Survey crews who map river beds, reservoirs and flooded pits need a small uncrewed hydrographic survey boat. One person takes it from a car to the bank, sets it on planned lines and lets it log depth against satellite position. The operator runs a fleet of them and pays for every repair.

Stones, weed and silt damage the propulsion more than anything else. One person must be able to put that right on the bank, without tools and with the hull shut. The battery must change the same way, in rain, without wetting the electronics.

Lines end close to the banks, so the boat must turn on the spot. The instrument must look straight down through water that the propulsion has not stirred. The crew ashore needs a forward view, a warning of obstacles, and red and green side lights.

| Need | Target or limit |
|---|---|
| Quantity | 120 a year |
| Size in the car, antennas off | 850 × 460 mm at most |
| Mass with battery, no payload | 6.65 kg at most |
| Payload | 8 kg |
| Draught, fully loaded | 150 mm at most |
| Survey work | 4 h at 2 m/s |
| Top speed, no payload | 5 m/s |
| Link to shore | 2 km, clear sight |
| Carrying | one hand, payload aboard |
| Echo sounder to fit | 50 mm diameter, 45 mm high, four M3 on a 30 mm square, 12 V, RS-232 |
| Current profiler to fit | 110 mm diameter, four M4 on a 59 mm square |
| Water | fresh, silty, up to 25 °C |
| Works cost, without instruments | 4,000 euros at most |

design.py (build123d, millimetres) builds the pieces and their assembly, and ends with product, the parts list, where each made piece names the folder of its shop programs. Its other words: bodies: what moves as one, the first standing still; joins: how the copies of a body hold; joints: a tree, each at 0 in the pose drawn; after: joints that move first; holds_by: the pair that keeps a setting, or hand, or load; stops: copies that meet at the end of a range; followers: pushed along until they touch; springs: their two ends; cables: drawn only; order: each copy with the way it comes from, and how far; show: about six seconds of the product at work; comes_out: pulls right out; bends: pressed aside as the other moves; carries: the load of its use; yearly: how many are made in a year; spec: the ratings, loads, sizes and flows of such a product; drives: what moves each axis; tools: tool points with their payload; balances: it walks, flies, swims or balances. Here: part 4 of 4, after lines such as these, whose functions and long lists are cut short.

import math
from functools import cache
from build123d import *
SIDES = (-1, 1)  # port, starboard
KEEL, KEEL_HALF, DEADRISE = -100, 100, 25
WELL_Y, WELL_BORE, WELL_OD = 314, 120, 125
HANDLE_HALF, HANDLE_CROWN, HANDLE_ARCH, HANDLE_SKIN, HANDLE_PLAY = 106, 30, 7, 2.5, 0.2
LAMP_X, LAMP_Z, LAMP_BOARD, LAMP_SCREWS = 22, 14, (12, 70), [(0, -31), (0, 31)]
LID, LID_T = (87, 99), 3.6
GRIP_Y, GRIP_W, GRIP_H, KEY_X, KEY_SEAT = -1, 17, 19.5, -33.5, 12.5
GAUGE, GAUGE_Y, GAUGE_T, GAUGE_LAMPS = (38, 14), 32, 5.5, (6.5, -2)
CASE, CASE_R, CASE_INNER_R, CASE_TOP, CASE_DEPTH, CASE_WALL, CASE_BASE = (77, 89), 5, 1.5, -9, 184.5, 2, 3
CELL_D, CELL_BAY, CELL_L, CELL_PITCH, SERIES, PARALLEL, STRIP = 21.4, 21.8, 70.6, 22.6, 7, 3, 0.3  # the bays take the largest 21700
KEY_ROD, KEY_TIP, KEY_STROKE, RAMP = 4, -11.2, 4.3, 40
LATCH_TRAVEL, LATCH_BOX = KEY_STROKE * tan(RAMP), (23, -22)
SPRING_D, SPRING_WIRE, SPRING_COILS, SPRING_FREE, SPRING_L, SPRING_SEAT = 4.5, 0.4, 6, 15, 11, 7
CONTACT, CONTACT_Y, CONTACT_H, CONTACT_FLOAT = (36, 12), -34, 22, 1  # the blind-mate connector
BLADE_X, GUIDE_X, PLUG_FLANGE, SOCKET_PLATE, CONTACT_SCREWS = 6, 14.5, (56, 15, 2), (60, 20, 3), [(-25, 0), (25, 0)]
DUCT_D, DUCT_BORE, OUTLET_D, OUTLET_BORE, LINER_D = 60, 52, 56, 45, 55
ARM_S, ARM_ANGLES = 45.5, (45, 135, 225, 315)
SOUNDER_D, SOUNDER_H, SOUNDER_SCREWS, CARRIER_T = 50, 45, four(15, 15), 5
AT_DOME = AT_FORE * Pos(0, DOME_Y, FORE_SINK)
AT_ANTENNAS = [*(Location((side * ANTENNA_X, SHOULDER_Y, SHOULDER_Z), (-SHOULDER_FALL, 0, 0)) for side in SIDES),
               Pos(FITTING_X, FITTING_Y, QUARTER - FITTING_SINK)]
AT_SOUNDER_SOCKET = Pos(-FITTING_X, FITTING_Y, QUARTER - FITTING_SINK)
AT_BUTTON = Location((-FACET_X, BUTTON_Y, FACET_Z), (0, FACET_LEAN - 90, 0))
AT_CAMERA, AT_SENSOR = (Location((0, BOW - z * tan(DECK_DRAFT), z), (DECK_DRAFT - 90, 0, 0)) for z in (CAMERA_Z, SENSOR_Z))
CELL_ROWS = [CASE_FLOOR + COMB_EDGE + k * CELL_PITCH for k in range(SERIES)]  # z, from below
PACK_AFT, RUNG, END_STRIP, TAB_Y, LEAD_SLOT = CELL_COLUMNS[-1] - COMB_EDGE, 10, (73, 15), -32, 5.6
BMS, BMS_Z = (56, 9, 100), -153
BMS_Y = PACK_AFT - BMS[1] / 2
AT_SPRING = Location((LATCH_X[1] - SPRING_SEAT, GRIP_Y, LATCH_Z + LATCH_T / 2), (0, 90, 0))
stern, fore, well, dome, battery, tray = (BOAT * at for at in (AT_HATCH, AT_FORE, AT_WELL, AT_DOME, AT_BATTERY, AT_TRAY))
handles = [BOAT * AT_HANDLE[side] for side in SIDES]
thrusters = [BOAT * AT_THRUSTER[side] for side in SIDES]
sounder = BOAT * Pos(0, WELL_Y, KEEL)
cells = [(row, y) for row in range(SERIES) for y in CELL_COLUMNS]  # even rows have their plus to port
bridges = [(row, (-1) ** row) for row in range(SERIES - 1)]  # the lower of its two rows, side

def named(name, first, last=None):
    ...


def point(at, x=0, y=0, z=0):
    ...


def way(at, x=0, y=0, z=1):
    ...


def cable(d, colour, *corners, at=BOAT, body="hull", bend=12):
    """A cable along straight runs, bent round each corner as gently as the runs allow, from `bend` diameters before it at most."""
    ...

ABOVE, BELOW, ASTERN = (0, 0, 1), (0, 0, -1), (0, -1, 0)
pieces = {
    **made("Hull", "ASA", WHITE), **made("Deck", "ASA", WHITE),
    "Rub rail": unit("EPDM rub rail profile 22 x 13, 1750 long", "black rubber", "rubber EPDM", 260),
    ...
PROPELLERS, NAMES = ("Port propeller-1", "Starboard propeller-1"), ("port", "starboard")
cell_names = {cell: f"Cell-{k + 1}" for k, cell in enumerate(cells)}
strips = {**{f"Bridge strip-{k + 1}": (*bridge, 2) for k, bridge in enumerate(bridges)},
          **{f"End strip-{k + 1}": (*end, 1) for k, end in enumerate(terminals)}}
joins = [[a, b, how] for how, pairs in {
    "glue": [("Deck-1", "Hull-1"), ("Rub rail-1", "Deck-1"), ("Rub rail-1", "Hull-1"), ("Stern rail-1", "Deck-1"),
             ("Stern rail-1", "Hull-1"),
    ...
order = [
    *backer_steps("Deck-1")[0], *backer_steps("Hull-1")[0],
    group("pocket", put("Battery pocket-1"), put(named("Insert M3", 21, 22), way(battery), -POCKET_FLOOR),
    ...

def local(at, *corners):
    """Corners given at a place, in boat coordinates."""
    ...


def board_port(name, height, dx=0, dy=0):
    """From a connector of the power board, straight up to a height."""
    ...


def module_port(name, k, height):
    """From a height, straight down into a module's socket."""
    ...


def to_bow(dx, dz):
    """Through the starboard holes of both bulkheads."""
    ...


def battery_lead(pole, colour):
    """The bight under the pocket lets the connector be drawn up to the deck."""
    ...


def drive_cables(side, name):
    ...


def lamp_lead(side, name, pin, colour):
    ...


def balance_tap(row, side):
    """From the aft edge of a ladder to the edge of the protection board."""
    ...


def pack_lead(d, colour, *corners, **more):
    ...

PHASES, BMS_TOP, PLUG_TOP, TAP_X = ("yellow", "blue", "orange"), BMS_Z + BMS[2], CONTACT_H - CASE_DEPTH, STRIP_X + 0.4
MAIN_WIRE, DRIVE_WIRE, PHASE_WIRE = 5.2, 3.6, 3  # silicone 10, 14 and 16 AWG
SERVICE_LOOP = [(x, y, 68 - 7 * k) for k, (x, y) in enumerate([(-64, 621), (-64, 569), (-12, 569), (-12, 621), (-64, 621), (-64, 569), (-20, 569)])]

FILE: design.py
# Rails
#   25.2 V, 29 A rated, 41 A for seconds: the 7S3P pack (15 Ah, 378 Wh, 75 A), through its 60 A protection board, the 60 A connector,
#       10 AWG leads, the 50 A fuse, the power board's main switch and its shunt. At rated thrust the cells make 27 W, and
#       warm by 30 K at most before they are empty.
#       The connector lies off centre, so the battery can't go in reversed; it is charged ashore through the same connector
#   25.2 V to each speed controller, 14 A rated, 20 A for seconds: a 25 A fuse of its own in a 30 A holder, an XT60 plug and 14 AWG.
#       A fouled or failed drive blows only that fuse; the other drive, the autopilot and the radios run on
#   12 V, 2 A: converter on the power board, to radio (0.5 A), camera, echo sounder, both lamps and the button's ring (1 A in all)
#   5 V, 2 A: converter on the power board, to the autopilot, which feeds both receivers, compass and obstacle sensor (0.9 A in all)
# Drivers and inputs
#   Each motor: its speed controller, three phase wires through jack and plug; sensorless, no brake or encoder
#   Each speed controller: a pulse lead from the autopilot; it starts disarmed and stops when the pulses stop
#   Stop: the lit button opens the main switch, which cuts both drives and all rails. Its yellow lead ends in the boat's only JST VH
#       plug, which fits no other header. The power board is lacquered, and 1.2 kilohm hold the switch off against a wet film
#   Battery voltage and current: divider and shunt on the power board, to the autopilot, which counts the charge, reports it,
#       limits the thrust and returns home at 20%. Cell groups: eight leads (minus, six taps, plus) to the protection board
#   Echo sounder: deck socket, RS-232 receiver on the power board, autopilot. Camera: radio
#   Dome and compass: satellite receiver, on the autopilot's CAN lead. Obstacle sensor: the autopilot's range input
#   Forward antennas: radio. Aft antenna: control receiver
# The brown leads are coaxial, core and screen; the other signal leads have several cores. Each is drawn as one
cables = [
    cable(5, "black", (0, WELL_Y, KEEL + SOUNDER_H + 40), (0, WELL_Y, 50), (-58, 282, 125), (-120, 188, 144),
          point(AT_SOUNDER_SOCKET, z=20)),
    battery_lead(1, "red"), battery_lead(-1, "black"),
    *(lead for side, name in zip(SIDES, NAMES) for lead in (*drive_cables(side, name), lamp_lead(side, name, -1, "red"),
                                                            lamp_lead(side, name, 1, "black"))),
    cable(3, "yellow", *board_port("button", 0), (-95, 170, 16), *local(AT_BUTTON, (0, 0, -52), (0, 0, -30))),
    cable(4, "grey", *board_port("sounder", 6), *local(AT_SOUNDER_SOCKET, (0, 0, -68), (0, 0, -16))),
    cable(3, "grey", *board_port("autopilot", -6), *module_port("autopilot", 1, -6)),
    cable(3, "white", *reversed(module_port("control", 1, -20)), *module_port("autopilot", 5, -20)),
    cable(2.5, "brown", *local(AT_ANTENNAS[2], (0, 0, -16), (0, 0, -68)), *module_port("control", 0, 24)),
    cable(3.5, "red", *board_port("bow", -12), (82, 110, -12), *to_bow(5, -3), (50, 590, 12), *module_port("radio", 4, 12)),
    cable(3, "blue", *reversed(module_port("autopilot", 2, 12)), (72, 152, 6), *to_bow(0, 5), (44, 592, 24), *module_port("radio", 3, 24)),
    cable(3, "grey", *reversed(module_port("autopilot", 3, 2)), (66, 158, -6), *to_bow(-5, -3), (52, 604, 2),
          *module_port("receiver", 3, 2)),
    *(cable(2.5, "brown", *local(at, (0, 0, -16), (0, 0, -48), (0, 58, -47)), *module_port("radio", k, 62))
      for k, at in enumerate(AT_ANTENNAS[:2])),
    cable(2.5, "brown", *local(AT_DOME, (0, 0, -14), (0, 0, -32)), *SERVICE_LOOP, *module_port("receiver", 1, 20)),
    cable(3.5, "black", *local(AT_CAMERA, (0, 0, -26), (0, 0, -70)), *module_port("radio", 2, 44)),
    cable(3, "green", *reversed(module_port("autopilot", 6, -2)), (70, 166, -14), *to_bow(0, -9), (70, 610, -9), (36, 645, 20),
          *local(AT_SENSOR, (0, 0, -50), (0, 0, -18))),
    cable(3.5, "grey", *reversed(module_port("compass", 0, 0)), *module_port("receiver", 0, 2)),
    pack_lead(MAIN_WIRE, "red", (-CELL_L / 2, TAB_Y, CELL_ROWS[0]), (-CONTACT[0] / 2, TAB_Y, CELL_ROWS[0])),
    pack_lead(MAIN_WIRE, "black", (CELL_L / 2, TAB_Y, CELL_ROWS[-1]), (BLADE_X, TAB_Y, CELL_ROWS[-1]), (BLADE_X, TAB_Y, BMS_TOP)),
    pack_lead(MAIN_WIRE, "black", (BLADE_X, TAB_Y, BMS_Z), (BLADE_X, TAB_Y, PLUG_TOP)),
    *(balance_tap(*bridge) for bridge in bridges),
    pack_lead(0.8, "red", (-TAP_X, BMS_Y, CELL_ROWS[0] + END_STRIP[1] / 2 - 1), (-TAP_X, BMS_Y, BMS_Z + 4), (-BMS[0] / 2, BMS_Y, BMS_Z + 4)),
    # The gauge's pair has a bight, and plugs in before the lid is glued
    *(pack_lead(1, colour, (x, GAUGE_Y, LID_T - GAUGE_T), (x, GAUGE_Y, -17), (x + 18, 18, -17), (x - 10, 4, -17), (x + 18, -16, -17),
                (x, BMS_Y, -17), (x, BMS_Y, BMS_TOP))
      for x, colour in ((-1, "red"), (1, "black"))),
]

# Direct drive. At 15% slip each propeller sends 10 l/s through its nozzle at 6.3 m/s: 13 N at the top speed of 5 m/s.
# At standstill it gives 48 N for 0.29 N m. The motor gives 0.021 N m an ampere: 14 A rated, 20 A peak
RPM, THRUST, RATED, PEAK = 9000, 48, 0.3, 0.42
PAYLOAD_KG, LADEN = 8, 150

product = {
    "name": "Hydrographic survey boat",
    "yearly": 120,
    "pieces": pieces,
    "bodies": {
        "hull": [],
        **{f"{NAMES[k - 1]} rotor": [PROPELLERS[k - 1], *(f"{name}-{k}" for name in ("Rotor bell", "Rotor ring", "Shaft", "Shaft collar", "Set screw")),
                                     *(f"{name}-{k}" for name in ("Bearing inner ring", "Bearing spacer", "Fore bearing inner ring")),
                                     *named("Propeller screw", 2 * k - 1, 2 * k)]
           for k in (1, 2)},
        "battery": ["Battery case-1", "Battery seal-1", "Battery plug-1", "Protection board-1", "Battery lid-1", "Charge gauge-1", "Battery key-1",
                    "Pack vent-1", "Latch spring-1", "Barrier sheet-1", *named("Cell comb", 1, 2), *cell_names.values(), *strips,
                    *named("Cell ring", 1, len(cells))],
        "key": ["Battery key cap-1"],
        "latch": ["Battery latch-1"],
    },
    "joins": joins,
    "joints": [*({"name": f"{name} propeller", "type": "hinge", "on": "hull", "moves": f"{name} rotor", "at": point(at, z=ARM_S),
                  "axis": way(at)} for name, at in zip(NAMES, thrusters)),
               {"name": "battery", "type": "slide", "on": "hull", "moves": "battery", "at": point(battery, z=-CASE_DEPTH / 2),
                "axis": way(battery), "range": [0, CASE_DEPTH + 5], "comes_out": True, "after": {"battery key": KEY_STROKE},
                "holds_by": "hand"},  # freed and lifted by hand; let go, it sinks until the latch catches
               {"name": "battery key", "type": "slide", "on": "battery", "moves": "key", "at": point(battery, KEY_X, GRIP_Y, KEY_SEAT),
                "axis": way(battery, z=-1), "range": [0, KEY_STROKE], "holds_by": "hand"},
               {"name": "battery latch", "type": "slide", "on": "battery", "moves": "latch", "at": point(battery * AT_SPRING),
                "axis": way(battery * AT_SPRING), "range": [0, round(LATCH_TRAVEL, 2)]}],
    "followers": [{"joint": "battery latch", "between": ["Battery latch-1", "Battery key cap-1"], "toward": -1}],
    "bends": [["Battery seal-1", "Battery pocket-1"]],  # the lip is drawn as moulded, and the mouth folds it in
    "springs": [{"copy": "Latch spring-1", "from": ["latch", point(battery * AT_SPRING)],
                 "to": ["battery", point(battery * AT_SPRING, z=SPRING_L)]}],
    "stops": [{"joint": "battery", "at": 0, "between": ["Battery lid-1", "Battery pocket-1"]},
              *({"joint": "battery key", "at": at, "between": ["Battery key cap-1", "Battery key-1"]} for at in (0, KEY_STROKE))],
    "drives": [{"joint": f"{NAMES[k - 1]} propeller", "by": [f"Stator-{k}", f"Rotor ring-{k}"], "rated": RATED, "peak": PEAK, "speed": 6 * RPM,
                "brake": False}
               for k in (1, 2)],
    "tools": [{"on": "Well plate-1", "at": point(sounder), "payload_kg": PAYLOAD_KG}],
    "carries": [{"on": ["Well plate-1"], "newtons": 10 * PAYLOAD_KG}],
    "balances": True,  # it floats
    "cables": cables,
    "order": order,
    "show": [{"light": True, "seconds": 0.5},
             {"move": {"port propeller": -1440, "starboard propeller": 1440}, "seconds": 2, "steady": True},
             {"move": {"port propeller": -2160, "starboard propeller": 720}, "seconds": 1, "steady": True},
             {"move": {"port propeller": -1440, "starboard propeller": 0}, "seconds": 1, "steady": True},
             {"move": {"battery key": KEY_STROKE}, "seconds": 0.3}, {"move": {"battery": 120}, "seconds": 0.8},
             {"move": {"battery": 0}, "seconds": 0.8}, {"move": {"battery key": 0}, "seconds": 0.3}],
    "spec": {"size": [750, 410, None], "grams": 6650, "volts": 25.2, "watts": 85, "run_hours": 4,
             "loads": [{"on": "Starboard handle-1", "newtons": LADEN, "way": ABOVE, "at": point(handles[1], LAMP_X, 0, HANDLE_ARCH)},
                       *({"on": f"Thruster housing-{k + 1}", "newtons": THRUST, "way": way(at, z=sense), "at": point(at, 0, DUCT_D / 2, ARM_S)}
                         for k, at in enumerate(thrusters) for sense in (1, -1))]},
}
